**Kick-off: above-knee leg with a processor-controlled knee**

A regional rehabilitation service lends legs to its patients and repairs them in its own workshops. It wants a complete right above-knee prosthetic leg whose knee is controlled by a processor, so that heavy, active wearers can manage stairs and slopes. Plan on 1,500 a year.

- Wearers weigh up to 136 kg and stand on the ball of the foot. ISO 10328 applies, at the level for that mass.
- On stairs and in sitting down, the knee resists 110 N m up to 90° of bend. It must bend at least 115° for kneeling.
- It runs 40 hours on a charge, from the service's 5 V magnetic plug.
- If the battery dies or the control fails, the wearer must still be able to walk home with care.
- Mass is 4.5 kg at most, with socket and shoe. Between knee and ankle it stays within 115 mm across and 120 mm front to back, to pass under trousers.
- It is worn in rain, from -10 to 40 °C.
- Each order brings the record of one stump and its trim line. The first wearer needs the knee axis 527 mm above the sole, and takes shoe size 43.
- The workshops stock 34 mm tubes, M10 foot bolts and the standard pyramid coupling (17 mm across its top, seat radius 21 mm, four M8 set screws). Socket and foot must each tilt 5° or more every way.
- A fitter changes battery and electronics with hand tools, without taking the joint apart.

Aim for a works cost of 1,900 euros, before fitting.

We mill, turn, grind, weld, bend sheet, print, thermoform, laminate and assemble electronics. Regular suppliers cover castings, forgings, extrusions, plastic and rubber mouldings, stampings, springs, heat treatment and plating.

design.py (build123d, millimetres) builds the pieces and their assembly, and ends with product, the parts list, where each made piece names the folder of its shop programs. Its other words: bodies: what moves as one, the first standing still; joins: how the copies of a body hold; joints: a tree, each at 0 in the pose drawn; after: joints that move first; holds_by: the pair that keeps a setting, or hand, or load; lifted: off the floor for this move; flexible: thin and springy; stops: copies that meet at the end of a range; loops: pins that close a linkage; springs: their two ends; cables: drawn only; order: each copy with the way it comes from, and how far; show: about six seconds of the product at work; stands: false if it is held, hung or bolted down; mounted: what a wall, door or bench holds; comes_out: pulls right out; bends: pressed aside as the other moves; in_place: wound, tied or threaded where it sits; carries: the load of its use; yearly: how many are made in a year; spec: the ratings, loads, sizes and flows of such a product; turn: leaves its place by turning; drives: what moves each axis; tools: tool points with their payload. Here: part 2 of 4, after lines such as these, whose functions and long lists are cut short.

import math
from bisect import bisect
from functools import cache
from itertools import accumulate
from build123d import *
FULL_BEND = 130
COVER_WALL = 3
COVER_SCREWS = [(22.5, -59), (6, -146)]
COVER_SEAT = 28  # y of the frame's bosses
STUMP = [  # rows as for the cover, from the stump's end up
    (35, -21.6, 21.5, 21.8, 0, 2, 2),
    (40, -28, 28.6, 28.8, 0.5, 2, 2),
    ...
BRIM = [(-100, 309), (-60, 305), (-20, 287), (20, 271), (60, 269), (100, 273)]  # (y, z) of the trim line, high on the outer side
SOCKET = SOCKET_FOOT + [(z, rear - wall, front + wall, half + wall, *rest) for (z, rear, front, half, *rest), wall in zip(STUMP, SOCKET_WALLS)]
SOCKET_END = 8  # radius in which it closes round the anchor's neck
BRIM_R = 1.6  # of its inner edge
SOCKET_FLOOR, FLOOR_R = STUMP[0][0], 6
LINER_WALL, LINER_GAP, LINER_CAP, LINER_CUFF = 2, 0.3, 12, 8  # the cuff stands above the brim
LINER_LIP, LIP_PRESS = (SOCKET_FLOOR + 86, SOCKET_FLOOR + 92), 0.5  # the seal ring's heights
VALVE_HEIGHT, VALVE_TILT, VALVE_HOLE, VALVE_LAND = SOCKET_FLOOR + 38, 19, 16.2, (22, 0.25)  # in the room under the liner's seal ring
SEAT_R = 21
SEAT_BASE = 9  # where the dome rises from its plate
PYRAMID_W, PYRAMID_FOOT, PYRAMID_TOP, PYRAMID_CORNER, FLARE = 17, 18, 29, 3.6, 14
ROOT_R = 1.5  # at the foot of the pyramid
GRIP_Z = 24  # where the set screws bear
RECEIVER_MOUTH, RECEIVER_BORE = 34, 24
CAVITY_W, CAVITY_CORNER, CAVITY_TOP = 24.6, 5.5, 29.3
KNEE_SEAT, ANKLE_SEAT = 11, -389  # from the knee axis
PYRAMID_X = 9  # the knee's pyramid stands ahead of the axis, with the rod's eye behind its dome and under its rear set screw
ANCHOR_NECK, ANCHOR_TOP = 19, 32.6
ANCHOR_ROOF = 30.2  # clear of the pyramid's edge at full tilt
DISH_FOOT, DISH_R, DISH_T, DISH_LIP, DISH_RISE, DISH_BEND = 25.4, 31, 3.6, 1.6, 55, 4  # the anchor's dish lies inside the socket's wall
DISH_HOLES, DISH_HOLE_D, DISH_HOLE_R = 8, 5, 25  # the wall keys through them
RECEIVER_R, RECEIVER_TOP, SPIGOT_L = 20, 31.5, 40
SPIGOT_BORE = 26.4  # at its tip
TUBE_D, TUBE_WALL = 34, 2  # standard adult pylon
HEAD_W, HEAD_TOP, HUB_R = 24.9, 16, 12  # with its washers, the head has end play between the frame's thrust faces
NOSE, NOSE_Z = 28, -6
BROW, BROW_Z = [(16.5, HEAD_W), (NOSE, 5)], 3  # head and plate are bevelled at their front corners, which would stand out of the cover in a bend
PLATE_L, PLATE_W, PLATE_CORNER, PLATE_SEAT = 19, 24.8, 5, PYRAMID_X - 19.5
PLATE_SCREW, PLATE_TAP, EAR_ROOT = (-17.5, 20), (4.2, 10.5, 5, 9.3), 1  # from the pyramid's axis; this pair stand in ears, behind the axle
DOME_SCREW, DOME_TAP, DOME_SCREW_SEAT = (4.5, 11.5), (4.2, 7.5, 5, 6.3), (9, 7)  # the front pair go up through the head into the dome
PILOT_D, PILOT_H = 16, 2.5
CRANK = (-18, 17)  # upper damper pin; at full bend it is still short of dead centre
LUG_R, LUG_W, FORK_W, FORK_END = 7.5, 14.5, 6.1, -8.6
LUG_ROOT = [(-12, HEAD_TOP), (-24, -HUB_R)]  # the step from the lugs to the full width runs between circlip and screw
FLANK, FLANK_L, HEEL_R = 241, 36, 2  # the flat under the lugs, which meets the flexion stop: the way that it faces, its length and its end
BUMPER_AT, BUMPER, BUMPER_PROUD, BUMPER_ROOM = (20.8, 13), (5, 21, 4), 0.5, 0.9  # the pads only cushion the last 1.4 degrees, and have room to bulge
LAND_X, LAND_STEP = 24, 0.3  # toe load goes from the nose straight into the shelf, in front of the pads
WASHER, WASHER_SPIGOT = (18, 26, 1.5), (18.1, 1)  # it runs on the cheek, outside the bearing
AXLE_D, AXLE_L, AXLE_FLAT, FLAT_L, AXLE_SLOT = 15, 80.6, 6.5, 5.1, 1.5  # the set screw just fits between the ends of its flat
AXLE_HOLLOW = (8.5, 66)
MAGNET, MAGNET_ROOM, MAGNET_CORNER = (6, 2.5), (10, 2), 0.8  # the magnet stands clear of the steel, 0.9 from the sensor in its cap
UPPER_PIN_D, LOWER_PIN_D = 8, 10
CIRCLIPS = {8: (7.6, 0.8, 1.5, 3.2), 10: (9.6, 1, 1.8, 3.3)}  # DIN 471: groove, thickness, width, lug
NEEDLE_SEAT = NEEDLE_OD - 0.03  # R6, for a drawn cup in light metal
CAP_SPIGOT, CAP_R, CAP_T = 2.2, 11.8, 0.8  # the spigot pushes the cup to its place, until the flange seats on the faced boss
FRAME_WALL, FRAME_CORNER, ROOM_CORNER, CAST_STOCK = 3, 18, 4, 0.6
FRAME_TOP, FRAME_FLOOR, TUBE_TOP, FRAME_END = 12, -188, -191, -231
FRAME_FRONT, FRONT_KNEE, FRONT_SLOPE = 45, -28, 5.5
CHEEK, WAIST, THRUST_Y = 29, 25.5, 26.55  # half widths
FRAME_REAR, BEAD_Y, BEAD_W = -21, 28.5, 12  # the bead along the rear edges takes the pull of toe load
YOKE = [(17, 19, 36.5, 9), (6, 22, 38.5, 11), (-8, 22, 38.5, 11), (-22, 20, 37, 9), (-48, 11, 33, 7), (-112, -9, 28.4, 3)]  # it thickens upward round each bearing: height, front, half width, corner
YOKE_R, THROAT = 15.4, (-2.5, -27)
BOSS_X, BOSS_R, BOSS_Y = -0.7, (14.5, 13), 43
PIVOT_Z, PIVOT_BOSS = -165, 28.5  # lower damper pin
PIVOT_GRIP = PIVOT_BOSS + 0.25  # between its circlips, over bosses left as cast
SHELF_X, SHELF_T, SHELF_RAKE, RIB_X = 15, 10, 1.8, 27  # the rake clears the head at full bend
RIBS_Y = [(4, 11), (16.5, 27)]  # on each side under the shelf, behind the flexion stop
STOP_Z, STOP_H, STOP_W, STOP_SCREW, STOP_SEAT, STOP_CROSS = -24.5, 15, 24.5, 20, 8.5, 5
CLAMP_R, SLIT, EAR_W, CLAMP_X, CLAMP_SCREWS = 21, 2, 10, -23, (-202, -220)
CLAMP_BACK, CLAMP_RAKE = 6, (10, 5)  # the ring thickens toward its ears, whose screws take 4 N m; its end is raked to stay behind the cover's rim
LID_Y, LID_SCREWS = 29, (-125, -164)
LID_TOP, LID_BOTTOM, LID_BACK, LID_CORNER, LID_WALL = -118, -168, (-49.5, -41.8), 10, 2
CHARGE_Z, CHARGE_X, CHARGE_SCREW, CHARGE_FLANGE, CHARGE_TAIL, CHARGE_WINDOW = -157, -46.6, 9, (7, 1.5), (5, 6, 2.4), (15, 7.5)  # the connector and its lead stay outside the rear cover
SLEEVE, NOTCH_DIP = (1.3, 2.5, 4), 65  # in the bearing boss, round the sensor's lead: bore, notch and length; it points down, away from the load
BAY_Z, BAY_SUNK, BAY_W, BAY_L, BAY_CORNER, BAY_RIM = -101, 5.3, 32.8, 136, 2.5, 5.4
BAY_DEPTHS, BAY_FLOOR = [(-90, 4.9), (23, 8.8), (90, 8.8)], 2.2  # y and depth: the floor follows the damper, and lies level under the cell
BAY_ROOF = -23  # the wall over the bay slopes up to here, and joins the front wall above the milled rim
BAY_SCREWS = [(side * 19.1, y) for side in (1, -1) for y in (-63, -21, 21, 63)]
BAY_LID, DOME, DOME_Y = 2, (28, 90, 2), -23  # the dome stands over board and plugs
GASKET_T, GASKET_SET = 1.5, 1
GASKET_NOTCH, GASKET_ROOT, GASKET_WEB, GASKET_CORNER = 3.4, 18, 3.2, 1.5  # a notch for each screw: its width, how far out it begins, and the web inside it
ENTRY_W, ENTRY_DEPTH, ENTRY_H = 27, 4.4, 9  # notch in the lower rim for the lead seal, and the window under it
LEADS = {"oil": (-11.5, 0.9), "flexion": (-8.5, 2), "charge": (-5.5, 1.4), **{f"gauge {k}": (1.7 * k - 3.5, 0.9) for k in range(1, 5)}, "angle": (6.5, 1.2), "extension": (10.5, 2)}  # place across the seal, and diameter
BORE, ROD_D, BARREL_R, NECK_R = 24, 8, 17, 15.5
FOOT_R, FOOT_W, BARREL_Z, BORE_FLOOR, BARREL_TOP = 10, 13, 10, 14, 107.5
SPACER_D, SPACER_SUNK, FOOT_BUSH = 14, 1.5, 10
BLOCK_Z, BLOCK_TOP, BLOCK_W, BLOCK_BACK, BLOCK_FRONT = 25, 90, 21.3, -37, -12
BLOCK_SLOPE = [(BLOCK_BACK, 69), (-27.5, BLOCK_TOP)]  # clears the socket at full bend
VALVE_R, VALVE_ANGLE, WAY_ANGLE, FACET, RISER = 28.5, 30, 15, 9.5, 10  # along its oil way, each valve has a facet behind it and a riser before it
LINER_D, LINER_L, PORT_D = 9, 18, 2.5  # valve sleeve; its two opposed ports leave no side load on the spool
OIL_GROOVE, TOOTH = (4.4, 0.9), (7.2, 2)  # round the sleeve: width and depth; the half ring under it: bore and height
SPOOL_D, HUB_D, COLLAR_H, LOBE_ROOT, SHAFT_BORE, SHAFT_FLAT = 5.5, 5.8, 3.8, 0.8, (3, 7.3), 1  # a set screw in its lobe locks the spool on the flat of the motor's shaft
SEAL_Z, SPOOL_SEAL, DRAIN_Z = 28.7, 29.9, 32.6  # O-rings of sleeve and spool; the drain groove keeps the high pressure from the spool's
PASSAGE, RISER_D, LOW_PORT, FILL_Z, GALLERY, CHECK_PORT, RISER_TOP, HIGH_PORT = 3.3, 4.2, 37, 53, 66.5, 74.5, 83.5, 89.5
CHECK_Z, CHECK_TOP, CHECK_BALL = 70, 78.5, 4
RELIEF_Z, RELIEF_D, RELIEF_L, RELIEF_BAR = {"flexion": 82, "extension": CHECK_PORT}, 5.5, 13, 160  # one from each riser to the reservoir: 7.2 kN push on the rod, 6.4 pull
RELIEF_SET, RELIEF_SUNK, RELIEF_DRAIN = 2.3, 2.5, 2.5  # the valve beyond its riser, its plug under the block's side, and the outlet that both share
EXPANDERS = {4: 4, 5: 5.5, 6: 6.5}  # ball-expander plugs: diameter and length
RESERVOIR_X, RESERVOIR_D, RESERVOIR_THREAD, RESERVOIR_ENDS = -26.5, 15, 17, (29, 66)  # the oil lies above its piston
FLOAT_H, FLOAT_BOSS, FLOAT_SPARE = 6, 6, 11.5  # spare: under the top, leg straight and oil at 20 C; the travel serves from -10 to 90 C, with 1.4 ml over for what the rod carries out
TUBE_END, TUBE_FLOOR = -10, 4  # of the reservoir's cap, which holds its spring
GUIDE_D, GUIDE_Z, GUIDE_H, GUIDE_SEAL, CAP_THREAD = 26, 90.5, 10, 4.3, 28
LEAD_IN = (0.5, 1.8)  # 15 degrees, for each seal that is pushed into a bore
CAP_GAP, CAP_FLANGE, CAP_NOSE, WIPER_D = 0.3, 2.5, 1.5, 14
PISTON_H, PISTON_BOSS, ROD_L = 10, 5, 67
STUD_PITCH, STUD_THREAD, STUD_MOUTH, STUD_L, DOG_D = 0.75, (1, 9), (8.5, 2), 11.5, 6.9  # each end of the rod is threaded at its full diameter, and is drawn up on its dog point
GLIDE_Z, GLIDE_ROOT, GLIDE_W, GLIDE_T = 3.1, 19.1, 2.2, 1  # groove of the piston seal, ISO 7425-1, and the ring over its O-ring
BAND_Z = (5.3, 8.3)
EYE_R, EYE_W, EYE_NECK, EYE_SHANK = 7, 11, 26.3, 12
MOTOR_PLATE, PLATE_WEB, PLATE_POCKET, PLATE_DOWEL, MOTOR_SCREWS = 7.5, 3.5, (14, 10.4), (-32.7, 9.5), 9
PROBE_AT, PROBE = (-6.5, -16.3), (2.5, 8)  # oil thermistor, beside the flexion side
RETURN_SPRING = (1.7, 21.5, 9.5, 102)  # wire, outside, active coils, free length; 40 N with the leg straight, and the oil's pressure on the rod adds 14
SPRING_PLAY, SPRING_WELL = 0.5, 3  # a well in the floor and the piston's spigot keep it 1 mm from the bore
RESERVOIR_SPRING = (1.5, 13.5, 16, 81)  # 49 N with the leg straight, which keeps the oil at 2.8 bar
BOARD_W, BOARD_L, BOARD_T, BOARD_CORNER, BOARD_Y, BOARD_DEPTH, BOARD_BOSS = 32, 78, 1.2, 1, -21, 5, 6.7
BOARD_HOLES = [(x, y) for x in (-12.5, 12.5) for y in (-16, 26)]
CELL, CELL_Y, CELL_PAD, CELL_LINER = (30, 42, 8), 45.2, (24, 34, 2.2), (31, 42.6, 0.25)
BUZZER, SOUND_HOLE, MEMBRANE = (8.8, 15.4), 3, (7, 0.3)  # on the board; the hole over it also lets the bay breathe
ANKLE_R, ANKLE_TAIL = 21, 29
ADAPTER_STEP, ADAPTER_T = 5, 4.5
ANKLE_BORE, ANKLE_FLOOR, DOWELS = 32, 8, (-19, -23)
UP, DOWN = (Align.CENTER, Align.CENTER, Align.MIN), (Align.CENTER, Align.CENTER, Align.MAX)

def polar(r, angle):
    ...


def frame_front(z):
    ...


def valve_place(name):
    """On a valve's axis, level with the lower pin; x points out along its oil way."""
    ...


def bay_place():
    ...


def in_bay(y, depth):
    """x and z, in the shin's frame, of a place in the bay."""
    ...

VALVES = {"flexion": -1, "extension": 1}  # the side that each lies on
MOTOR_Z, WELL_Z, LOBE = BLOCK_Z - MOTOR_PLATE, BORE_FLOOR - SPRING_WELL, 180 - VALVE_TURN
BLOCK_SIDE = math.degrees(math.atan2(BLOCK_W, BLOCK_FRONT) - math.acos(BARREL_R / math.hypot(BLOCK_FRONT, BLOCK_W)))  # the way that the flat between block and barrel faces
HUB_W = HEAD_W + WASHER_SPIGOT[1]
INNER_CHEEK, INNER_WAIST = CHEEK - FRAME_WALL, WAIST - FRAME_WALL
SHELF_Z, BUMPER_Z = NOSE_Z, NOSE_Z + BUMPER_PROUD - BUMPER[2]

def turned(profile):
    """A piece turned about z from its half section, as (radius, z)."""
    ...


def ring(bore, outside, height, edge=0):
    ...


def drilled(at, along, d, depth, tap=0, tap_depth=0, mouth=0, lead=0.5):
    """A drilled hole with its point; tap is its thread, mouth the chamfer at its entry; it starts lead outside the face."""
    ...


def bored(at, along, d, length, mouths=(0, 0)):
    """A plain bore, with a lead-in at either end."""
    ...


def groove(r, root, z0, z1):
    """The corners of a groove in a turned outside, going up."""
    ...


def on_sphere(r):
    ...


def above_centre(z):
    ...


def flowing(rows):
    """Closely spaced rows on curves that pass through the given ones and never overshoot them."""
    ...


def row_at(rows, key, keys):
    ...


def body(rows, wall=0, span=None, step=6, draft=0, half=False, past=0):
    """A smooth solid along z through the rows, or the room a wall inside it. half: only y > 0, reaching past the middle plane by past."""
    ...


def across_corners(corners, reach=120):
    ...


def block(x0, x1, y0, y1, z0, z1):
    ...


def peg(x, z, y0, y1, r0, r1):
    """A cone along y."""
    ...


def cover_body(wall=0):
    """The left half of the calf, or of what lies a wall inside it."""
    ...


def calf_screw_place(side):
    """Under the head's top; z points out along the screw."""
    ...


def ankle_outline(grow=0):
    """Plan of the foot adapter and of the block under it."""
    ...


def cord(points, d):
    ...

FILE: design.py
def make_trainer_pull_cord():
    with BuildPart() as pull:
        add(cord([(-72.3, 0, 116), (-82, 0, 126), (-91, 0, 128.5), (-100, 0, 124), (-101.5, 0, 115), (-94, 0, 108), (-85, 0, 107.5), (-74.8, 0, 109.5)], 2))
    return pull.part


# ---------------------------------------------------------------- socket


def above_brim(lower=0):
    with BuildPart() as above:
        with BuildSketch(Plane.YZ):
            with BuildLine():
                Spline(*[(y, z - lower) for y, z in BRIM])
                Polyline((BRIM[-1][0], BRIM[-1][1] - lower), (BRIM[-1][0], 350), (BRIM[0][0], 350), (BRIM[0][0], BRIM[0][1] - lower))
            make_face()
        extrude(amount=120, both=True)
    return above.part


def round_ended(solid, radius):
    with BuildPart() as cup:
        add(solid)
        fillet(cup.faces().sort_by(Axis.Z)[0].edges(), radius)
    return cup.part


def stump_body(wall=0, floor=SOCKET_FLOOR):
    return round_ended(body(STUMP, wall, (floor, STUMP[-1][0] + LINER_CUFF / 2 + wall), step=7), FLOOR_R)


def valve_seat():
    """On the land on the socket's inner side that takes the air valve; z points out of it."""
    fine = flowing(tuple(SOCKET))
    _, _, _, half, widest, *_ = row_at(fine, VALVE_HEIGHT, [r[0] for r in fine])
    return Pos(widest, half, VALVE_HEIGHT) * Rot(-90 - VALVE_TILT, 0, 0) * Pos(0, 0, VALVE_LAND[1])


@cache
def socket_outside():
    r = VALVE_LAND[0] / 2
    with BuildPart() as outside:
        add(round_ended(body(SOCKET, step=7), SOCKET_END))
        add(turned([(0, -4), (r + 4, -4), (r, 0), (0, 0)]).moved(valve_seat()))
    return outside.part


@cache
def socket_room():
    """The stump's room and all above the brim, whose inner edge is rounded."""
    with BuildPart() as room:
        add([stump_body(), above_brim()])
        sides = room.faces().filter_by(GeomType.BSPLINE).sort_by(SortBy.AREA)[-2:]
        fillet(sides.edges().filter_by_position(Axis.Z, SOCKET[-2][0], SOCKET[-1][0]), BRIM_R)
    return room.part


def socket_laminate():
    with BuildPart() as laminate:
        add(socket_outside())
        add([socket_room(), anchor_body()], mode=Mode.SUBTRACT)
    return laminate.part


def make_socket():
    with BuildPart() as socket:
        add(socket_laminate())
        with Locations(valve_seat()):
            Cylinder(VALVE_HOLE / 2, VALVE_HOLE, mode=Mode.SUBTRACT)
    return socket.part


def make_liner():
    with BuildPart() as liner:
        add(stump_body(LINER_GAP))
        add(body(STUMP, -LIP_PRESS, LINER_LIP, step=3))
        add([stump_body(LINER_GAP + LINER_WALL, SOCKET_FLOOR + LINER_CAP), above_brim(-LINER_CUFF)], mode=Mode.SUBTRACT)
    return liner.part


def make_air_valve():
    return turned([(0, -4), (7.5, -4), (8, -3.5), (8, 0), (11, 0), (11, 2), (9, 5), (5, 5), (5, 7), (0, 7)])


# ---------------------------------------------------------------- pyramids and receivers, about the centre of their seat


def with_dome(plate):
    """A plate, as a half section from the axis round to its top face, with the spherical seat and the pyramid on it."""
    with BuildPart() as adapter:
        with BuildSketch(Plane.XZ):
            with BuildLine():
                Polyline(above_centre(PYRAMID_FOOT), (0, PYRAMID_FOOT), *plate, above_centre(SEAT_BASE))
                ThreePointArc(above_centre(SEAT_BASE), on_sphere(15), above_centre(PYRAMID_FOOT))
            make_face()
        revolve(axis=Axis.Z)
        with BuildSketch(Plane.XY.offset(PYRAMID_TOP)):
            RectangleRounded(PYRAMID_W, PYRAMID_W, PYRAMID_CORNER)
        extrude(amount=PYRAMID_TOP - PYRAMID_FOOT, dir=(0, 0, -1), taper=FLARE)
        fillet(adapter.faces().filter_by(Plane.XY).sort_by(Axis.Z)[-2].inner_wires()[0].edges(), ROOT_R)
    return adapter.part


def grip_places():
    """Where each of the four set screws meets the pyramid; z points out along the screw."""
    face = PYRAMID_W / 2 - (PYRAMID_TOP - GRIP_Z) * math.tan(math.radians(FLARE))
    return [Rot(0, 0, 90 * k) * Pos(face, 0, GRIP_Z) * Rot(0, 90 + FLARE, 0) for k in range(4)]


def receiver_room(stock=0, top=CAVITY_TOP):
    """The spherical seat, and the square room for the pyramid."""
    with BuildPart() as room:
        Sphere(SEAT_R - stock, arc_size1=0, align=UP)
        with BuildSketch():
            RectangleRounded(CAVITY_W, CAVITY_W, CAVITY_CORNER)
        extrude(amount=top)
    return room.part


def receiver(outside, top=CAVITY_TOP):
    with BuildPart() as piece:
        add(outside)
        add(receiver_room(top=top), mode=Mode.SUBTRACT)
        with Locations(*grip_places()):
            Cylinder(4, 16, align=UP, mode=Mode.SUBTRACT)  # M8
    return piece.part


RIM_R, RIM_Z = 17.8, on_sphere(RECEIVER_MOUTH / 2)[1]
DISH_Z = ANCHOR_TOP - DISH_T
DISH_EDGE = DISH_Z + (DISH_R - DISH_FOOT) * math.tan(math.radians(DISH_RISE))
DISH_INSIDE = [Vector(DISH_R, DISH_EDGE) + polar(DISH_LIP, 90 + DISH_RISE), (DISH_FOOT - DISH_LIP, ANCHOR_TOP), (0, ANCHOR_TOP)]
ANCHOR_OUTSIDE = [(RIM_R, RIM_Z), (ANCHOR_NECK, RIM_Z + 3), (ANCHOR_NECK, DISH_Z - ROOT_R)]
SPIGOT_R, SPIGOT_TOP = TUBE_D / 2 - TUBE_WALL - 0.12, RECEIVER_TOP + SPIGOT_L
RECEIVER_OUTSIDE = [(RIM_R, RIM_Z), (18.4, RIM_Z + 1), (RECEIVER_R, 19), (RECEIVER_R, 27.5), *groove(18.5, 17.9, 28.5, 29.3), (18.5, RECEIVER_TOP), (SPIGOT_R, RECEIVER_TOP),
                    (SPIGOT_R, SPIGOT_TOP - 1), (SPIGOT_R - 0.4, SPIGOT_TOP)]
RECEIVER_INSIDE = [(SPIGOT_BORE / 2, SPIGOT_TOP), (RECEIVER_BORE / 2, CAVITY_TOP), (0, CAVITY_TOP)]


def anchor_dish():
    """The neck, closed above, and the dish round it."""
    with BuildPart() as anchor:
        with BuildSketch(Plane.XZ) as half:
            with BuildLine():
                Polyline((0, RIM_Z), *ANCHOR_OUTSIDE[:2], (ANCHOR_NECK, DISH_Z), (DISH_FOOT, DISH_Z), (DISH_R, DISH_EDGE), *DISH_INSIDE, close=True)
            make_face()
            for corner, radius in (((ANCHOR_NECK, DISH_Z), ROOT_R), ((DISH_FOOT, DISH_Z), DISH_BEND), (DISH_INSIDE[1], DISH_BEND)):
                fillet(half.vertices().sort_by_distance(corner)[0], radius)
        revolve(axis=Axis.Z)
    return anchor.part


def dish_holes():
    return PolarLocations(DISH_HOLE_R, DISH_HOLES, start_angle=180 / DISH_HOLES)


def anchor_body():
    with BuildPart() as anchor:
        add(anchor_dish())
        with dish_holes():
            Cylinder(DISH_HOLE_D / 2, 2 * ANCHOR_TOP, align=UP, mode=Mode.SUBTRACT)
    return anchor.part


def make_socket_anchor():
    return receiver(anchor_body(), ANCHOR_ROOF)


def make_tube_receiver():
    return receiver(turned([(0, RIM_Z), *RECEIVER_OUTSIDE, *RECEIVER_INSIDE]))


def screw_pair(screw, z, axis=0):
    """Two of the screws between knee pyramid and head; the pyramid stands at x = axis."""
    return [(axis + screw[0], side * screw[1], z) for side in (-1, 1)]

PLATE_Z = HEAD_TOP - KNEE_SEAT
KNEE_PLATE = [(0, PLATE_Z - PILOT_H), (PILOT_D / 2 - 0.56, PLATE_Z - PILOT_H), (PILOT_D / 2 - 0.06, PLATE_Z - PILOT_H + 0.5), (PILOT_D / 2 - 0.06, PLATE_Z), (32, PLATE_Z), (32, SEAT_BASE)]


def plate_outline():
    with BuildSketch() as plan:
        half = [(PLATE_L + 0.1, BROW[1][1]), (BROW[0][0] - PYRAMID_X + 0.3, PLATE_W), (-PLATE_L - 0.1, PLATE_W)]
        Polygon(*half, *[(x, -y) for x, y in half[::-1]], align=None)
        fillet(plan.vertices(), PLATE_CORNER)
        with Locations(*[(PLATE_SCREW[0] / 2, side * PLATE_SCREW[1]) for side in (1, -1)]):
            SlotCenterToCenter(-PLATE_SCREW[0], 2 * (PLATE_W - PLATE_SCREW[1]))
        fillet(plan.vertices().sort_by_distance((-PLATE_L, 0))[:2], EAR_ROOT)
    return plan.sketch


def make_knee_pyramid():
    with BuildPart() as pyramid:
        add(with_dome(KNEE_PLATE))
        with BuildSketch():
            add(plate_outline())
        extrude(amount=PYRAMID_TOP + 1, mode=Mode.INTERSECT)
        with Locations(*screw_pair(PLATE_SCREW, 0)):
            Cylinder(2.75, 2 * SEAT_BASE + 1, mode=Mode.SUBTRACT)
        add([drilled(at, (0, 0, 1), *DOME_TAP) for at in screw_pair(DOME_SCREW, PLATE_Z)], mode=Mode.SUBTRACT)
    return pyramid.part


STEP_R, STEP_RUN = ANKLE_R + 0.5, ADAPTER_STEP * math.tan(math.radians(30))
UNDER_Z = SEAT_BASE - ADAPTER_T
FOOT_PLATE = [(0, -8), (8.5, -8), (9, -7.5), (9, 1.5), (ANKLE_BORE / 2 - 0.56, 1.5), (ANKLE_BORE / 2 - 0.06, 2), (ANKLE_BORE / 2 - 0.06, UNDER_Z), (STEP_R + 0.2, UNDER_Z), (STEP_R + STEP_RUN + 0.2, UNDER_Z - ADAPTER_STEP),
              (32, UNDER_Z - ADAPTER_STEP), (32, SEAT_BASE - ADAPTER_STEP), (STEP_R + 5, SEAT_BASE - ADAPTER_STEP), (STEP_R + 1, SEAT_BASE)]


def make_foot_adapter():
    with BuildPart() as adapter:
        add(with_dome(FOOT_PLATE))
        with BuildSketch(Plane.XY.offset(-10)):
            add(ankle_outline())
        extrude(amount=45, mode=Mode.INTERSECT)
        add(drilled((0, 0, -8), (0, 0, 1), 8.5, 19.5, 10, 16), mode=Mode.SUBTRACT)  # M10 foot bolt
        add(bored((DOWELS[0], 0, UNDER_Z), (0, 0, 1), 3.2, 3), mode=Mode.SUBTRACT)
    return adapter.part


PYLON_L = TUBE_TOP - ANKLE_SEAT - RECEIVER_TOP


def make_pylon():
    return ring(TUBE_D - 2 * TUBE_WALL, TUBE_D, PYLON_L, 0.5)


# ---------------------------------------------------------------- knee head, axle and pins


def head_profile():
    on_hub, under = Vector(polar(HUB_R, FLANK)), Vector(math.sqrt(HUB_R**2 - NOSE_Z**2), NOSE_Z)
    heel, neck = on_hub + polar(FLANK_L, FLANK - 90), Vector(CRANK[0] + math.sqrt(LUG_R**2 - (HEAD_TOP - CRANK[1]) ** 2), HEAD_TOP)
    reach = heel - CRANK
    on_lug = Vector(CRANK) + polar(LUG_R, math.degrees(math.atan2(reach.Y, reach.X) - math.acos(LUG_R / reach.length)))
    with BuildSketch() as side:
        with BuildLine():
            Polyline(under, (NOSE, NOSE_Z), (NOSE, HEAD_TOP), neck)
            ThreePointArc(neck, Vector(CRANK) + (0, LUG_R), on_lug)
            Polyline(on_lug, heel, on_hub)
            ThreePointArc(on_hub, (0, -HUB_R), under)
        make_face()
        for corners, radius in (((under, neck), 6.5), ((heel,), HEEL_R), (((NOSE, NOSE_Z), (NOSE, HEAD_TOP)), 0.5)):
            fillet([side.vertices().sort_by_distance(corner)[0] for corner in corners], radius)
    return side.sketch


def make_knee_head():
    profile = head_profile()
    with BuildPart() as head:
        with BuildSketch(Plane.XZ):
            add(profile)
        extrude(amount=HEAD_W, both=True)
        add(block(PLATE_SEAT, 0, -HEAD_W, HEAD_W, HEAD_TOP, HEAD_TOP + 5), mode=Mode.SUBTRACT)
        with BuildSketch(Plane.XY.offset(BROW_Z)):
            Polygon(*BROW, (NOSE, HEAD_W), align=None)
            mirror(about=Plane.XZ)
        extrude(amount=HEAD_TOP - BROW_Z, mode=Mode.SUBTRACT)
        with BuildSketch(Plane.XZ.offset(LUG_W), Plane.XZ.offset(-HEAD_W)):
            Polygon((0, 30), (-50, 30), (-50, -HUB_R), *LUG_ROOT[::-1], (0, HEAD_TOP), align=None)
        extrude(amount=HEAD_W - LUG_W, mode=Mode.SUBTRACT)
        add(peg(0, 0, -HUB_W, HUB_W, WASHER_SPIGOT[0] / 2, WASHER_SPIGOT[0] / 2))
        add(block(-50, FORK_END, -FORK_W, FORK_W, -HUB_R, 30), mode=Mode.SUBTRACT)
        add(bored((0, -HUB_W, 0), (0, 1, 0), AXLE_D, 2 * HUB_W, (0.3, 0.3)), mode=Mode.SUBTRACT)
        add(bored((CRANK[0], -LUG_W, CRANK[1]), (0, 1, 0), UPPER_PIN_D, 2 * LUG_W, (0.3, 0.3)), mode=Mode.SUBTRACT)
        add(bored((PYRAMID_X, 0, HEAD_TOP), (0, 0, -1), PILOT_D, PILOT_H + 0.3, (0.5, 0)), mode=Mode.SUBTRACT)
        add([drilled(at, (0, 0, -1), *PLATE_TAP) for at in screw_pair(PLATE_SCREW, HEAD_TOP, PYRAMID_X)], mode=Mode.SUBTRACT)
        for at in screw_pair(DOME_SCREW, NOSE_Z + DOME_SCREW_SEAT[1], PYRAMID_X):
            add([bored(at, (0, 0, -1), DOME_SCREW_SEAT[0], HUB_R), bored(at, (0, 0, 1), 5.5, HEAD_TOP)], mode=Mode.SUBTRACT)
        add([drilled((NOSE, 0, 0), (-1, 0, 0), 5.5, 11), bored((NOSE, 0, 0), (-1, 0, 0), 5, NOSE - 3)], mode=Mode.SUBTRACT)  # M5 set screw on the axle
    return head.part


def make_extension_pad():
    """Polyurethane, 95 Shore A."""
    with BuildPart() as bumper:
        with BuildSketch():
            SlotOverall(BUMPER[1], BUMPER[0], rotation=90)
        extrude(amount=BUMPER[2])
    return bumper.part


def stop_profile():
    """From the ribs; at full bend the lugs' flat lies on the sloping face."""
    c, s = polar(1, FLANK + FULL_BEND)
    with BuildSketch() as side:
        Polygon((0, -STOP_H / 2), (0, STOP_H / 2), *[((HUB_R - (STOP_Z + z) * s) / c - RIB_X, z) for z in (STOP_H / 2, -STOP_H / 2)], align=None)
        fillet(side.vertices(), 0.5)
    return side.sketch


def make_flexion_stop():
    """Turned a quarter onto its other holes, it ends the bend at 119 degrees, for a socket that is aligned further. With the knee straight, both screws are reached from behind."""
    with BuildPart() as stop:
        with BuildSketch(Plane.XZ):
            add(stop_profile())
        extrude(amount=STOP_W, both=True)
        for y in (STOP_SCREW, -STOP_SCREW):
            for foot, along in ((Vector(0, y, 0), Vector(-1, 0, 0)), (Vector(-STOP_CROSS, y, -STOP_H / 2), Vector(0, 0, 1))):
                add([bored(foot, along, 3.4, STOP_H), bored(foot + along * STOP_SEAT, along, 6, STOP_H)], mode=Mode.SUBTRACT)
    return stop.part


AXLE_R = AXLE_D / 2 - 0.005


def make_knee_axle():
    """Needles and seals run on it, so it is hardened stainless steel."""
    end = AXLE_L / 2
    with BuildPart() as room:
        add(bored((0, 0, end), (0, 0, -1), *MAGNET_ROOM))
        fillet(room.edges().sort_by(Axis.Z)[0], MAGNET_CORNER)
    with BuildPart() as axle:
        add(turned([(0, -end), (AXLE_R - 0.4, -end), (AXLE_R, 1 - end), (AXLE_R, end - 1), (AXLE_R - 0.4, end), (0, end)]))
        add([room.part, bored((0, 0, end), (0, 0, -1), MAGNET[0] + 0.1, MAGNET[1]), drilled((0, 0, -end), (0, 0, 1), *AXLE_HOLLOW)], mode=Mode.SUBTRACT)
        with Locations((AXLE_FLAT + 2, 0, 0)):
            Box(4, AXLE_D, FLAT_L, mode=Mode.SUBTRACT)
        with Locations((0, 0, -end)):
            Box(AXLE_D, AXLE_SLOT, AXLE_SLOT, align=UP, mode=Mode.SUBTRACT)  # a driver turns the flat to the set screw
    return axle.part


def pin_profile(d, grip):
    """A damper pin, with a DIN 471 groove beyond the grip each side."""
    root, clip = CIRCLIPS[d][0] / 2, CIRCLIPS[d][1] + 0.1
    r, end = d / 2 - 0.01, grip + clip + 1.6
    return [(0, -end), (r - 0.4, -end), (r, 0.4 - end), *groove(r, root, -grip - 0.05 - clip, -grip - 0.05), *groove(r, root, grip + 0.05, grip + 0.05 + clip), (r, end - 0.4), (r - 0.4, end), (0, end)]


def make_upper_pin():
    return turned(pin_profile(UPPER_PIN_D, LUG_W))


def make_lower_pin():
    return turned(pin_profile(LOWER_PIN_D, PIVOT_GRIP))


SPACER = (LOWER_PIN_D + 0.3, SPACER_D + 0.08, INNER_WAIST - FOOT_W + SPACER_SUNK - 0.3)


def make_pin_spacer():
    return ring(*SPACER, 0.4)


CAP_FIT = NEEDLE_SEAT / 2 + 0.03
AXLE_CAP = [(0, CAP_T), (CAP_R - 0.3, CAP_T), (CAP_R, CAP_T - 0.3), (CAP_R, 0), (CAP_FIT, 0), (CAP_FIT, 0.5 - CAP_SPIGOT), (CAP_FIT - 0.3, -CAP_SPIGOT), (6.3, -CAP_SPIGOT), (6.3, 0), (0, 0)]


def make_axle_cap():
    with BuildPart() as cap:
        add(turned(AXLE_CAP))
        add(block(0, CAP_R, -1.5, 1.5, -CAP_SPIGOT, 0), mode=Mode.SUBTRACT)  # for the sensor's lead
    return cap.part




def trough(rows):
    """Open far to the rear. Rows: height, front, half width, radius of the front corners."""
    with BuildPart() as piece:
        for z, front, half, corner in rows:
            with BuildSketch(Plane.XY.offset(z)) as plan:
                with Locations((front, 0)):
                    Rectangle(front + 40, 2 * half, align=(Align.MAX, Align.CENTER))
                fillet(plan.vertices().group_by(Axis.X)[-1], corner)
        loft(ruled=True)
    return piece.part


def behind_bay(z):
    """x of the rear face of the bay's floor."""
    return row_at([in_bay(y, depth + BAY_FLOOR) for y, depth in BAY_DEPTHS], z, [in_bay(y, depth + BAY_FLOOR)[1] for y, depth in BAY_DEPTHS])[0]


def bay_outline(grow=0):
    with BuildSketch() as plan:
        RectangleRounded(BAY_W + 2 * grow, BAY_L + 2 * grow, BAY_CORNER + grow / 2)
    return plan.sketch


def before_bay(stock=0):
    """All that is cut away in front of the rim."""
    return block(-40, 40, -BAY_L / 2 - 40, BAY_L / 2 + BAY_RIM + 0.6, stock, 20).moved(bay_place())


@cache
def frame_outside():
    with BuildPart() as outside:
        add(trough([*[(z, frame_front(z), half, FRAME_CORNER) for z, half in ((FRAME_TOP + 4, CHEEK), (FRONT_KNEE, CHEEK), (-72, WAIST), (FRAME_FLOOR - 1, WAIST))], (-206, 19.5, 19.5, FRAME_CORNER)]))
        add(across_corners([(-40, -36), (BEAD_W - 5, -36), (FRAME_REAR + BEAD_W, -80), (FRAME_REAR + BEAD_W, FRAME_FLOOR - 1), (-40, FRAME_FLOOR - 1)], BEAD_Y))
        add(trough(YOKE))
        with BuildSketch(Plane(bay_place() * Pos(0, 0, 1))):
            add(bay_outline(BAY_RIM))
        extrude(amount=-7)
        add(before_bay(CAST_STOCK), mode=Mode.SUBTRACT)
        with BuildSketch(Plane.XZ) as side:
            with BuildLine():
                ThreePointArc((0, YOKE_R), (-YOKE_R, 0), polar(YOKE_R, 207))
                FilletPolyline(polar(YOKE_R, 207), THROAT, (FRAME_REAR, -78), (FRAME_REAR, FRAME_FLOOR - 4), radius=25)
                Polyline((FRAME_REAR, FRAME_FLOOR - 4), (-8, -212), (50, -212), (50, FRAME_TOP), (0, YOKE_R))
            make_face()
        extrude(amount=40, both=True, mode=Mode.INTERSECT)
        with BuildSketch(Plane.XY.offset(FRAME_END)):  # clamp ring
            with Locations((-CLAMP_BACK / 2, 0)):
                SlotCenterToCenter(CLAMP_BACK, 2 * (CLAMP_R - 0.1))
        extrude(amount=FRAME_FLOOR - FRAME_END - 1)
        run, rise = CLAMP_RAKE
        add(across_corners([(-CLAMP_R, FRAME_END), (-CLAMP_R - run, FRAME_END), (-CLAMP_R - run, FRAME_END + rise)]), mode=Mode.SUBTRACT)
        with BuildSketch(Plane.XZ):  # clamp ears
            with Locations(*[(CLAMP_X + 5, z) for z in CLAMP_SCREWS]):
                SlotOverall(21, 11)
        extrude(amount=EAR_W, both=True)
        with BuildPart(mode=Mode.PRIVATE) as bosses:
            add([peg(BOSS_X, 0, YOKE[0][2], BOSS_Y + CAST_STOCK, *BOSS_R), peg(0, PIVOT_Z, INNER_WAIST + 1, PIVOT_BOSS, 11, 10.5)])
            add([peg(x, z, INNER_WAIST + 1, COVER_SEAT, 5.5, 5) for x, z in COVER_SCREWS])
            with BuildSketch(Plane.YZ.offset(FRAME_REAR)):  # lugs for the rear cover
                with Locations(*[(LID_Y - 2.5, z) for z in LID_SCREWS]):
                    SlotOverall(12, 7)
            extrude(amount=7)
            split(bisect_by=Plane.XZ.offset(-INNER_WAIST - 0.5), keep=Keep.BOTTOM)
            mirror(about=Plane.XZ)
        add(bosses.part)
        add([peg(CLAMP_X, z, -EAR_W - 12, -EAR_W, 4.8, 4.8) for z in CLAMP_SCREWS], mode=Mode.SUBTRACT)
    return outside.part


@cache
def frame_room():
    """All that is open to the rear: the trough less shelf, ribs and the board's bosses, and the clamp's slit."""
    upper = [(z, FRAME_FRONT - FRAME_WALL, INNER_CHEEK, FRAME_CORNER - FRAME_WALL) for z in (FRAME_TOP + 7, BAY_ROOF)]
    lower = [(z, behind_bay(z) - less, half - less, ROOM_CORNER) for z, half, less in
             ((FRONT_KNEE - 2.5, INNER_CHEEK - 0.2, 0), (-72, INNER_WAIST, 0), (-78, INNER_WAIST, 0), (FRAME_FLOOR + 2, INNER_WAIST, 0), (FRAME_FLOOR + 0.6, INNER_WAIST, 0.6), (FRAME_FLOOR, INNER_WAIST, 2))]
    with BuildPart() as room:
        add(trough(upper + lower))
        add(across_corners([(SHELF_X, SHELF_Z + CAST_STOCK), (SHELF_X + SHELF_RAKE, SHELF_Z - SHELF_T), (50, SHELF_Z - SHELF_T), (50, SHELF_Z + CAST_STOCK)], 30), mode=Mode.SUBTRACT)
        add([block(RIB_X, 50, *span, STOP_Z - 8, SHELF_Z - 1) for y0, y1 in RIBS_Y for span in ((y0, y1), (-y1, -y0))], mode=Mode.SUBTRACT)
        add(board_bosses(), mode=Mode.SUBTRACT)
        add(block(-40, -10, -SLIT / 2, SLIT / 2, FRAME_END - 1, FRAME_FLOOR + 1))
    return room.part


def board_bosses():
    with BuildPart() as bosses:
        with BuildSketch(Plane(bay_place() * Pos(0, BOARD_Y, -BOARD_DEPTH))):
            with Locations(*BOARD_HOLES):
                Circle(2.9)
        extrude(amount=BOARD_BOSS, dir=(-1, 0, 0))
    return bosses.solids()


@cache
def bay_room():
    """All that is open to the front: the bay less the board's bosses and the cell's kerb, the notch for the lead seal and the window under it."""
    floor = [in_bay(*place) for place in BAY_DEPTHS]
    (_, rim_in), (_, rim_out), (kerb, kerb_z) = in_bay(-BAY_L / 2, 0), in_bay(-BAY_L / 2 - BAY_RIM, 0), in_bay(CELL_Y - CELL[1] / 2 - 0.8, BAY_DEPTHS[-1][1] - 2)
    with BuildPart() as room:
        with BuildSketch(Plane(bay_place())):
            add(bay_outline())
        extrude(amount=50, dir=(1, 0, 0), both=True)
        add(across_corners([*floor, (75, floor[-1][1]), (75, floor[0][1])]), mode=Mode.INTERSECT)
        add([*board_bosses(), block(0, kerb, -30, 30, kerb_z - 1.6, kerb_z)], mode=Mode.SUBTRACT)
        add(across_corners([in_bay(1 - BAY_L / 2, ENTRY_DEPTH), in_bay(-BAY_L / 2 - BAY_RIM - 1, ENTRY_DEPTH), (10, rim_out - 0.6), (10, rim_out - ENTRY_H), (75, rim_out - ENTRY_H), (75, rim_in + 1.5)], ENTRY_W / 2))
    return room.part


def thrust_faces():
    """Plans of what is milled from above, each with its floor: the cheeks, the shelf, the step behind its land, and the pads' pockets."""
    cheeks, shelf, step = (Pos(front - long / 2, 0) * RectangleRounded(long, 2 * THRUST_Y, 4.2) for front, long in ((SHELF_X, 40), (NOSE + 4, 28), (LAND_X, 20)))
    pads = [Pos(BUMPER_AT[0], side * BUMPER_AT[1]) * SlotOverall(BUMPER[1] + 0.4, BUMPER[0] + 2 * BUMPER_ROOM, rotation=90) for side in (1, -1)]
    return [(cheeks, -WASHER[1] / 2 - 0.5), (shelf, SHELF_Z), (step, SHELF_Z - LAND_STEP), *[(plan, BUMPER_Z) for plan in pads]]


def frame_taps():
    """Small threads: place, way, drill, depth, thread and its depth."""
    bay = Plane(bay_place())
    return [*[((x, side * COVER_SEAT, z), (0, -side, 0), 2.5, 8, 3, 7) for x, z in COVER_SCREWS for side in (1, -1)],
            *[((FRAME_REAR, y, z), (1, 0, 0), 2.5, 9, 3, 8) for y in (LID_Y, -LID_Y) for z in LID_SCREWS],
            *[((RIB_X, y, STOP_Z), (1, 0, 0), 2.5, 10, 3, 8.5) for y in (STOP_SCREW, -STOP_SCREW)],
            *[(bay.from_local_coords((x, BOARD_Y + y, -BOARD_DEPTH)), -bay.z_dir, 1.6, 5.2, 2, 4.5) for x, y in BOARD_HOLES],
            *[(bay.from_local_coords((x, y, 0)), -bay.z_dir, 1.6, 6.5, 2, 5.7) for x, y in BAY_SCREWS]]


def tube_socket(stock=0):
    r = TUBE_D / 2 + 0.02 - stock
    mouth = [(r, FRAME_END)] if stock else [(r + 0.8, FRAME_END), (r, FRAME_END + 0.8)]
    return turned([(0, FRAME_END), *mouth, (r, TUBE_TOP - stock), (13, TUBE_TOP - stock), (13, FRAME_FLOOR), (0, FRAME_FLOOR)])


@cache
def make_shin_frame():
    milled = thrust_faces()
    with BuildPart() as frame:
        add(frame_outside())
        add([frame_room(), tube_socket()], mode=Mode.SUBTRACT)
        add([bay_room(), before_bay()], mode=Mode.SUBTRACT)
        for plan, floor in milled:
            with BuildSketch(Plane.XY.offset(floor)):
                add(plan)
            extrude(amount=30, mode=Mode.SUBTRACT)
        add([bored((0, side * BOSS_Y, 0), (0, side, 0), 2 * YOKE_R, 2 * CAST_STOCK) for side in (1, -1)], mode=Mode.SUBTRACT)  # the bosses are faced
        add(bored((0, -BOSS_Y, 0), (0, 1, 0), NEEDLE_SEAT, 2 * BOSS_Y, (0.3, 0.3)), mode=Mode.SUBTRACT)
        add(bored((0, -PIVOT_BOSS, PIVOT_Z), (0, 1, 0), LOWER_PIN_D, 2 * PIVOT_BOSS, (0.4, 0.4)), mode=Mode.SUBTRACT)
        add([peg(CLAMP_X, z, y0, y1, r, r) for z in CLAMP_SCREWS for y0, y1, r in ((-EAR_W, 0, 2.75), (0, EAR_W + 6, 2.5))], mode=Mode.SUBTRACT)  # M5
        add([drilled(*hole) for hole in frame_taps()], mode=Mode.SUBTRACT)
        add(Rot(0, NOTCH_DIP, 0) * block(0, YOKE_R, BOSS_Y - SLEEVE[1], BOSS_Y, -SLEEVE[1] / 2, SLEEVE[1] / 2), mode=Mode.SUBTRACT)
    return frame.part


def bay_dome(wall=0):
    """The dome of the bay's lid, from its inner face: the hollow, or its outside a wall further."""
    with BuildPart() as dome:
        with BuildSketch(Plane.XY.offset(wall)):
            with Locations((0, DOME_Y)):
                RectangleRounded(DOME[0] + 2 * wall, DOME[1] + 2 * wall, 3 + wall)
        extrude(amount=DOME[2], taper=10)
    return dome.part


def make_bay_lid():
    with BuildPart() as lid:
        with BuildSketch():
            add(bay_outline(BAY_RIM))
        extrude(amount=BAY_LID)
        add(bay_dome(BAY_LID))
        add(bay_dome(), mode=Mode.SUBTRACT)
        add([bored((x, y, BAY_LID), (0, 0, -1), 2.3, BAY_LID, (1.1, 0)) for x, y in BAY_SCREWS], mode=Mode.SUBTRACT)
        add(bored((BUZZER[0], BOARD_Y + BUZZER[1], DOME[2]), (0, 0, 1), SOUND_HOLE, BAY_LID), mode=Mode.SUBTRACT)
    return lid.part


GASKET_WINDOW = (2 * (GASKET_ROOT - GASKET_WEB), BAY_L, BAY_CORNER)


def make_bay_gasket():
    """It runs unbroken inside the lid's screws."""
    with BuildPart() as gasket:
        with BuildSketch():
            add(bay_outline(BAY_RIM))
            RectangleRounded(*GASKET_WINDOW, mode=Mode.SUBTRACT)
            with Locations(*[(math.copysign(GASKET_ROOT + BAY_RIM, x), y) for x, y in BAY_SCREWS]):
                RectangleRounded(2 * BAY_RIM, GASKET_NOTCH, GASKET_CORNER, mode=Mode.SUBTRACT)
        extrude(amount=GASKET_T)
    return gasket.part


def make_lead_seal():
    """Pressed into its notch; z runs along the leads. A knife slit to each hole lets them in with their plugs on"""
    with BuildPart() as seal:
        with BuildSketch():
            Rectangle(ENTRY_W + 0.6, ENTRY_DEPTH + 0.5)
            for x, lead_d in LEADS.values():
                with Locations((x, 0)):
                    Circle(lead_d / 2, mode=Mode.SUBTRACT)
        extrude(amount=BAY_RIM)
    return seal.part


def lid_body(wall=0):
    """The rear cover's outside, or its room, which is open above and below, so that water runs through."""
    lean = math.tan(math.radians(1))
    (top_back, low_back), reach = LID_BACK, FRAME_REAR + wall
    run = (top_back - low_back) / (LID_TOP - LID_BOTTOM) * wall
    with BuildPart() as lid:
        with BuildSketch(Plane.XZ):
            Polygon((reach, LID_TOP + wall + 0.5), (top_back + run + wall, LID_TOP + wall), (low_back - run + wall, LID_BOTTOM - wall), (reach, LID_BOTTOM - wall - 0.5), align=None)
        extrude(amount=30, both=True)
        with BuildSketch(Plane.XY.offset(LID_BOTTOM - 5)):
            Polygon((reach, WAIST - wall), (reach - 40, WAIST - wall - 40 * lean), (reach - 40, wall + 40 * lean - WAIST), (reach, wall - WAIST), align=None)
        extrude(amount=100, mode=Mode.INTERSECT)
        back = lid.faces().sort_by(Axis.X)[0]
        fillet(back.edges().sort_by(Axis.Z)[1:3], LID_CORNER - wall)
    return lid.part


def calf_posts():
    """They reach from the rear cover to the inside of the calf, and take its two tapping screws."""
    post = Solid.make_cone(3.2, 3.5, 15, Plane(origin=calf_screw_place(1).position, z_dir=(1, 0, 0))) & cover_body(COVER_WALL)
    return [post, post.mirror(Plane.XZ)]


def lid_outside():
    bosses = [Plane(origin=(CHARGE_X, y, CHARGE_Z), z_dir=(1, 0, 0)) for y in (CHARGE_SCREW, -CHARGE_SCREW)]
    with BuildPart() as outside:
        add(lid_body())
        add(calf_posts())
        with BuildSketch(Plane.YZ.offset(FRAME_REAR)):
            with Locations(*[(0, z) for z in LID_SCREWS]):
                SlotOverall(2 * LID_Y + 7, 7)
        extrude(amount=-LID_WALL)
        add([Solid.make_cone(2.6, 2.7, 5, boss) for boss in bosses])
        add([bored((FRAME_REAR + 1, y, z), (-1, 0, 0), 3.4, 4) for y in (LID_Y, -LID_Y) for z in LID_SCREWS], mode=Mode.SUBTRACT)
        add([Solid.make_cone(1.25, 1.1, 15, Plane(origin=calf_screw_place(side).position, z_dir=(1, 0, 0))) for side in (1, -1)], mode=Mode.SUBTRACT)
        add([Solid.make_cone(0.92, 0.85, 6, boss) for boss in bosses], mode=Mode.SUBTRACT)
    return outside.part


def make_rear_cover():
    with BuildPart() as lid:
        add(lid_outside())
        add(lid_body(LID_WALL), mode=Mode.SUBTRACT)
    return lid.part


# ---------------------------------------------------------------- damper


def on_way(name, out, z):
    """A point of a valve's oil way, so far out from the valve's axis."""
    return (valve_place(name) * Pos(out, 0, z)).position


def cylinder_section():
    """The extruded section: the barrel, and behind it the valve block."""
    (x, y, _), slope = on_way("extension", FACET, 0), math.tan(math.radians(WAY_ANGLE))
    side, back, shoulder = (x + (BLOCK_W - y) * slope, BLOCK_W), (BLOCK_BACK, y + (BLOCK_BACK - x) / slope), (BLOCK_FRONT, BLOCK_W)
    corners = [polar(BARREL_R, BLOCK_SIDE), shoulder, side, back]
    with BuildSketch() as section:
        with BuildLine():
            FilletPolyline(*corners, *[(x, -y) for x, y in corners[::-1]], radius=1.5)
            ThreePointArc(polar(BARREL_R, -BLOCK_SIDE), (BARREL_R, 0), polar(BARREL_R, BLOCK_SIDE))
        make_face()
    return section.sketch


def relief_way(name):
    """From the block's side through a riser toward the reservoir's axis: mouth, way, and depth to the relief valve's foot."""
    riser, facing = on_way(name, -RISER, RELIEF_Z[name]), Vector(polar(1, VALVES[name] * BLOCK_SIDE))
    along = (Vector(RESERVOIR_X, 0, riser.Z) - riser).normalized()
    run = (riser.dot(facing) - BARREL_R) / along.dot(facing)
    return riser - along * run, along, run + RELIEF_SET + RELIEF_L

def plug_seats():
    """Where each drilling is closed: its mouth, the way in, the plug's diameter, and how far that lies under the mouth."""
    out = {name: on_way(name, 1, 0) - on_way(name, 0, 0) for name in VALVES}
    return {**{f"{name} {port}": (on_way(name, FACET, z), -out[name], 4, sunk) for port, z, sunk in (("port", LOW_PORT, 0.2), ("check port", CHECK_PORT, 1.5)) for name in VALVES},
            "gallery": (Vector(on_way("extension", 0, 0).X, BLOCK_W, GALLERY), Vector(0, -1, 0), 4, 0.2),
            **{f"{name} riser": (on_way(name, -RISER, BLOCK_Z), Vector(0, 0, 1), 5, 0.2) for name in VALVES},
            **{f"{name} check": (on_way(name, 0, BLOCK_TOP), Vector(0, 0, -1), 6, BLOCK_TOP - CHECK_TOP - EXPANDERS[6]) for name in VALVES},
            **{f"{name} relief": (*relief_way(name)[:2], 6, RELIEF_SUNK) for name in VALVES}}


def oil_ways():
    """The drilling behind each plug: diameter, and depth from the mouth."""
    return {"flexion port": (PASSAGE, FACET + 21), "extension port": (PASSAGE, FACET + RISER),  # the flexion side opens under the piston
            **{f"{name} check port": (PASSAGE, FACET + RISER) for name in VALVES},
            "gallery": (PASSAGE, BLOCK_W - on_way("flexion", 0, 0).Y),
            **{f"{name} riser": (RISER_D, RISER_TOP - BLOCK_Z) for name in VALVES},
            **{f"{name} check": (5, BLOCK_TOP - CHECK_Z) for name in VALVES},
            **{f"{name} relief": (RELIEF_D, relief_way(name)[2]) for name in VALVES}}


def high_port():
    """The extension side opens above the piston, by a slanted drilling from the mouth of the bore: its start, way and depth."""
    riser = on_way("extension", -RISER, 0)
    start = riser.normalized() * (BORE / 2 + LEAD_IN[0]) + (0, 0, HIGH_PORT)
    return start, (riser.normalized() + (0, 0, -1)).normalized(), (riser.length - BORE / 2 - LEAD_IN[0]) * math.sqrt(2)


def fill_port():
    """On the extension facet; z points out of it."""
    return valve_place("extension") * Pos(FACET, 0, FILL_Z) * Rot(0, 90, 0)


def lead_in(r, z, way=1):
    """The corners of a lead-in to a bore, which ends at z."""
    return [(r, z), (r + LEAD_IN[0], z + way * LEAD_IN[1])]


CAP_Z = GUIDE_Z + GUIDE_H


def cylinder_foot():
    """Side view of the eye for the lower pin."""
    with BuildSketch() as side:
        with BuildLine():
            FilletPolyline((FOOT_R, 0), (FOOT_R, BARREL_Z), (25, BARREL_Z), radius=6.5)
            FilletPolyline((-FOOT_R, 0), (-FOOT_R, BARREL_Z), (-25, BARREL_Z), radius=6.5)
            Polyline((25, BARREL_Z), (25, BARREL_Z + 1), (-25, BARREL_Z + 1), (-25, BARREL_Z))
            ThreePointArc((-FOOT_R, 0), (0, -FOOT_R), (FOOT_R, 0))
        make_face()
    return side.sketch


THREAD_Z = CAP_Z - 0.9
LEAD_INS = {BORE: GUIDE_Z - 4.2, GUIDE_D: CAP_Z - 3.5}  # where each begins
WELL_D = RETURN_SPRING[1] + SPRING_PLAY
MAIN_BORE = [(0, WELL_Z), (WELL_D / 2, WELL_Z), (WELL_D / 2, BORE_FLOOR), (BORE / 2, BORE_FLOOR), *lead_in(BORE / 2, LEAD_INS[BORE]), (BORE / 2 + LEAD_IN[0], GUIDE_Z), (GUIDE_D / 2, GUIDE_Z), *lead_in(GUIDE_D / 2, LEAD_INS[GUIDE_D]),
             (CAP_THREAD / 2 - 0.5, THREAD_Z), (CAP_THREAD / 2, THREAD_Z), (CAP_THREAD / 2, BARREL_TOP), (0, BARREL_TOP)]
RESERVOIR_BORE = [(0, RESERVOIR_ENDS[1]), (RESERVOIR_D / 2, RESERVOIR_ENDS[1]), *lead_in(RESERVOIR_D / 2, RESERVOIR_ENDS[0] + LEAD_IN[1], -1), (RESERVOIR_THREAD / 2, RESERVOIR_ENDS[0]), (RESERVOIR_THREAD / 2, BLOCK_Z), (0, BLOCK_Z)]
VALVE_BORE = [(0, CHECK_Z), (PASSAGE / 2, CHECK_Z), (PASSAGE / 2, BLOCK_Z + LINER_L), (LINER_D / 2, BLOCK_Z + LINER_L), *lead_in(LINER_D / 2, BLOCK_Z + LEAD_IN[1], -1), (0, BLOCK_Z)]
RELIEF_OUTLET = ((RESERVOIR_X, 0, RESERVOIR_ENDS[1]), (0, 0, 1), RELIEF_DRAIN, RELIEF_Z["flexion"] + 1 - RESERVOIR_ENDS[1])


def plate_dowels():
    return [(PLATE_DOWEL[0], side * PLATE_DOWEL[1]) for side in VALVES.values()]


@cache
def make_cylinder():
    side, section, ways = cylinder_foot(), cylinder_section(), oil_ways()
    with BuildPart() as cylinder:
        with BuildSketch(Plane.XY.offset(BLOCK_Z)):
            add(section)
        extrude(amount=BLOCK_TOP - BLOCK_Z)
        add(across_corners([*BLOCK_SLOPE, (BLOCK_BACK, BLOCK_TOP)]), mode=Mode.SUBTRACT)
        with Locations((0, 0, BLOCK_TOP)):
            Cylinder(BARREL_R - 0.3, BARREL_TOP - BLOCK_TOP, align=UP)
        with Locations((0, 0, BARREL_Z)):
            Cylinder(NECK_R, BLOCK_Z - BARREL_Z, align=UP)
        with BuildPart(mode=Mode.PRIVATE) as foot:
            with BuildSketch(Plane.XZ):
                add(side)
            extrude(amount=FOOT_W, both=True)
            Cylinder(NECK_R, 40, mode=Mode.INTERSECT)
        add(foot.part)
        add([bored((0, way * FOOT_W, 0), (0, -way, 0), SPACER_D, SPACER_SUNK, (0.3, 0)) for way in (1, -1)], mode=Mode.SUBTRACT)
        add(bored((0, SPACER_SUNK - FOOT_W, 0), (0, 1, 0), LOWER_PIN_D + 2, 2 * (FOOT_W - SPACER_SUNK), (0.3, 0.3)), mode=Mode.SUBTRACT)
        add(turned(MAIN_BORE), mode=Mode.SUBTRACT)
        with Locations((RESERVOIR_X, 0, 0)):
            add(turned(RESERVOIR_BORE), mode=Mode.SUBTRACT)
        with Locations(*map(valve_place, VALVES)):
            add(turned(VALVE_BORE), mode=Mode.SUBTRACT)
        for name, (at, along, plug, sunk) in plug_seats().items():
            add([drilled(at, along, plug, sunk + EXPANDERS[plug], lead=2), drilled(at, along, *ways[name])], mode=Mode.SUBTRACT)
        add(drilled(*RELIEF_OUTLET), mode=Mode.SUBTRACT)
        add(drilled(*high_port()[:2], PASSAGE, high_port()[2], lead=4), mode=Mode.SUBTRACT)
        add(drilled(fill_port().position, -Plane(fill_port()).z_dir, PASSAGE, FACET - 0.5, 4, 6.2), mode=Mode.SUBTRACT)
        add([drilled((x, y, BLOCK_Z), (0, 0, 1), 2, 4) for x, y in plate_dowels()], mode=Mode.SUBTRACT)
        add(drilled((*PROBE_AT, BLOCK_Z), (0, 0, 1), PROBE[0] + 0.1, PROBE[1]), mode=Mode.SUBTRACT)
    return cylinder.part


PISTON_R, PISTON_SPIGOT = BORE / 2 - 0.08, (RETURN_SPRING[1] - SPRING_PLAY) / 2 - RETURN_SPRING[0]
PISTON = [(0, -PISTON_BOSS), (PISTON_SPIGOT - 0.7, -PISTON_BOSS), (PISTON_SPIGOT, -PISTON_BOSS / 2), (PISTON_SPIGOT, 0), (PISTON_R - 0.3, 0), (PISTON_R, 0.3), *groove(PISTON_R, GLIDE_ROOT / 2, GLIDE_Z - GLIDE_W / 2, GLIDE_Z + GLIDE_W / 2), *groove(PISTON_R, BORE / 2 - 1.2, *BAND_Z),
          (PISTON_R, PISTON_H - 0.3), (PISTON_R - 0.3, PISTON_H), (0, PISTON_H)]
ROD_R = ROD_D / 2 - 0.015
ROD_END = [(0, -STUD_L), (DOG_D / 2, -STUD_L), (DOG_D / 2, -STUD_THREAD[1]), (ROD_R, 0.6 - STUD_THREAD[1])]
STUD_TAP = STUD_THREAD[1] + 1.6 * STUD_PITCH
GUIDE_R = GUIDE_D / 2 - 0.02
GUIDE = [(ROD_D / 2, 0), (GUIDE_R - 0.2, 0), (GUIDE_R, 0.2), *groove(GUIDE_R, GUIDE_D / 2 - 1.2, GUIDE_SEAL - 1, GUIDE_SEAL + 1), (GUIDE_R, GUIDE_H - 0.3), (GUIDE_R - 0.3, GUIDE_H), (7.4, GUIDE_H), (7, GUIDE_H - 0.4), (7, GUIDE_H - 5), (ROD_D / 2, GUIDE_H - 5)]
CAP_SEAT = BARREL_TOP + CAP_GAP - CAP_Z
CAP_H = CAP_SEAT + CAP_FLANGE + CAP_NOSE
END_CAP = [(4.15, 0), (CAP_THREAD / 2 - 0.7, 0), (CAP_THREAD / 2, 0.7), (CAP_THREAD / 2, CAP_SEAT - 2), (CAP_THREAD / 2 - 0.8, CAP_SEAT - 2), (CAP_THREAD / 2 - 0.8, CAP_SEAT), (BARREL_R - 0.3, CAP_SEAT), (BARREL_R - 0.3, CAP_H - CAP_NOSE - 1),
           (BARREL_R - 1.3, CAP_H - CAP_NOSE), (9.5, CAP_H - CAP_NOSE), (9.5, CAP_H - 0.5), (9, CAP_H), (WIPER_D / 2 + 0.4, CAP_H), (WIPER_D / 2, CAP_H - 0.4), (WIPER_D / 2, CAP_H - 3.5), (4.15, CAP_H - 3.5)]
CAP_HOLES = [(0, 12), (0, -12)]  # for a pin spanner
FLOAT_R, FLOAT_SPIGOT = RESERVOIR_D / 2 - 0.04, (RESERVOIR_SPRING[1] - SPRING_PLAY) / 2 - RESERVOIR_SPRING[0]
FLOAT = [(0, -FLOAT_BOSS), (FLOAT_SPIGOT - 0.5, -FLOAT_BOSS), (FLOAT_SPIGOT, 1.5 - FLOAT_BOSS), (FLOAT_SPIGOT, 0), (FLOAT_R - 0.1, 0), (FLOAT_R, 0.1), *groove(FLOAT_R, RESERVOIR_D / 2 - 1.32, FLOAT_H / 2 - 1, FLOAT_H / 2 + 1), (FLOAT_R, FLOAT_H - 0.4), (FLOAT_R - 0.4, FLOAT_H), (0, FLOAT_H)]
SPRING_SEAT, TUBE_R = TUBE_END + TUBE_FLOOR, RESERVOIR_THREAD / 2
RESERVOIR_CAP = [(3, TUBE_END), (TUBE_R - 1, TUBE_END), (TUBE_R - 0.5, TUBE_END + 0.5), (TUBE_R - 0.5, MOTOR_Z - 2.5), (TUBE_R + 0.55, MOTOR_Z - 2.5), (TUBE_R + 0.55, MOTOR_Z), (TUBE_R, MOTOR_Z),
                 (TUBE_R, RESERVOIR_ENDS[0] - 0.7), (TUBE_R - 0.7, RESERVOIR_ENDS[0]), (RESERVOIR_D / 2 - 0.5, RESERVOIR_ENDS[0]), (RESERVOIR_D / 2 - 0.5, SPRING_SEAT), (3, SPRING_SEAT)]
SPANNER_HOLES = [(0, 5.2), (0, -5.2)]
LINER_R, LINER_TOP = LINER_D / 2 + 0.01, BLOCK_Z + LINER_L
LINER = [(SPOOL_D / 2, BLOCK_Z + 1.5), (SPOOL_D / 2 + 0.4, BLOCK_Z), (LINER_R, BLOCK_Z), *groove(LINER_R, LINER_D / 2 - 0.78, SEAL_Z - 0.7, SEAL_Z + 0.7), *groove(LINER_R, LINER_D / 2 - OIL_GROOVE[1], LOW_PORT - OIL_GROOVE[0] / 2, LOW_PORT + OIL_GROOVE[0] / 2),
         (LINER_R, LINER_TOP - 0.6), (LINER_R - 0.3, LINER_TOP), (SPOOL_D / 2, LINER_TOP)]
SPOOL_Z, SPOOL_R, SPOOL_TOP = MOTOR_Z + PLATE_WEB, SPOOL_D / 2 - 0.015, LINER_TOP - 0.4
SPOOL = [(0, SPOOL_Z), (2.7, SPOOL_Z), (2.7, SPOOL_Z + 0.3), (HUB_D / 2, SPOOL_Z + 0.3), (HUB_D / 2, SPOOL_Z + COLLAR_H), (SPOOL_R, SPOOL_Z + COLLAR_H), *groove(SPOOL_R, SPOOL_D / 2 - 0.88, SPOOL_SEAL - 0.7, SPOOL_SEAL + 0.7),
         *groove(SPOOL_R, SPOOL_R - 0.3, DRAIN_Z - 0.4, DRAIN_Z + 0.4), (SPOOL_R, SPOOL_TOP - 0.4), (SPOOL_R - 0.4, SPOOL_TOP), (0, SPOOL_TOP)]


def stud_hole(at, along):
    """For an end of the rod: a plain mouth that clears its run-out, the thread, and a flat floor for the dog point."""
    return [bored(at, along, *STUD_MOUTH), bored(at, along, ROD_D, STUD_TAP), bored(at, along, ROD_D - STUD_PITCH, STUD_L)]


def make_piston():
    with BuildPart() as piston:
        add(turned(PISTON))
        add(stud_hole((0, 0, PISTON_H), (0, 0, -1)), mode=Mode.SUBTRACT)
    return piston.part


def make_piston_rod():
    return turned(ROD_END + [(r, ROD_L - z) for r, z in ROD_END[::-1]])


def make_rod_guide():
    return turned(GUIDE)


def make_end_cap():
    with BuildPart() as cap:
        add(turned(END_CAP))
        add([drilled((x, y, CAP_H - CAP_NOSE), (0, 0, -1), 3, 1.6) for x, y in CAP_HOLES], mode=Mode.SUBTRACT)
    return cap.part


def eye_profile():
    with BuildSketch() as side:
        Circle(EYE_R)
        Rectangle(EYE_SHANK, EYE_NECK, align=(Align.CENTER, Align.MAX))
        fillet(side.vertices().filter_by_position(Axis.Y, -EYE_R, -1), 6.5)
    return side.sketch
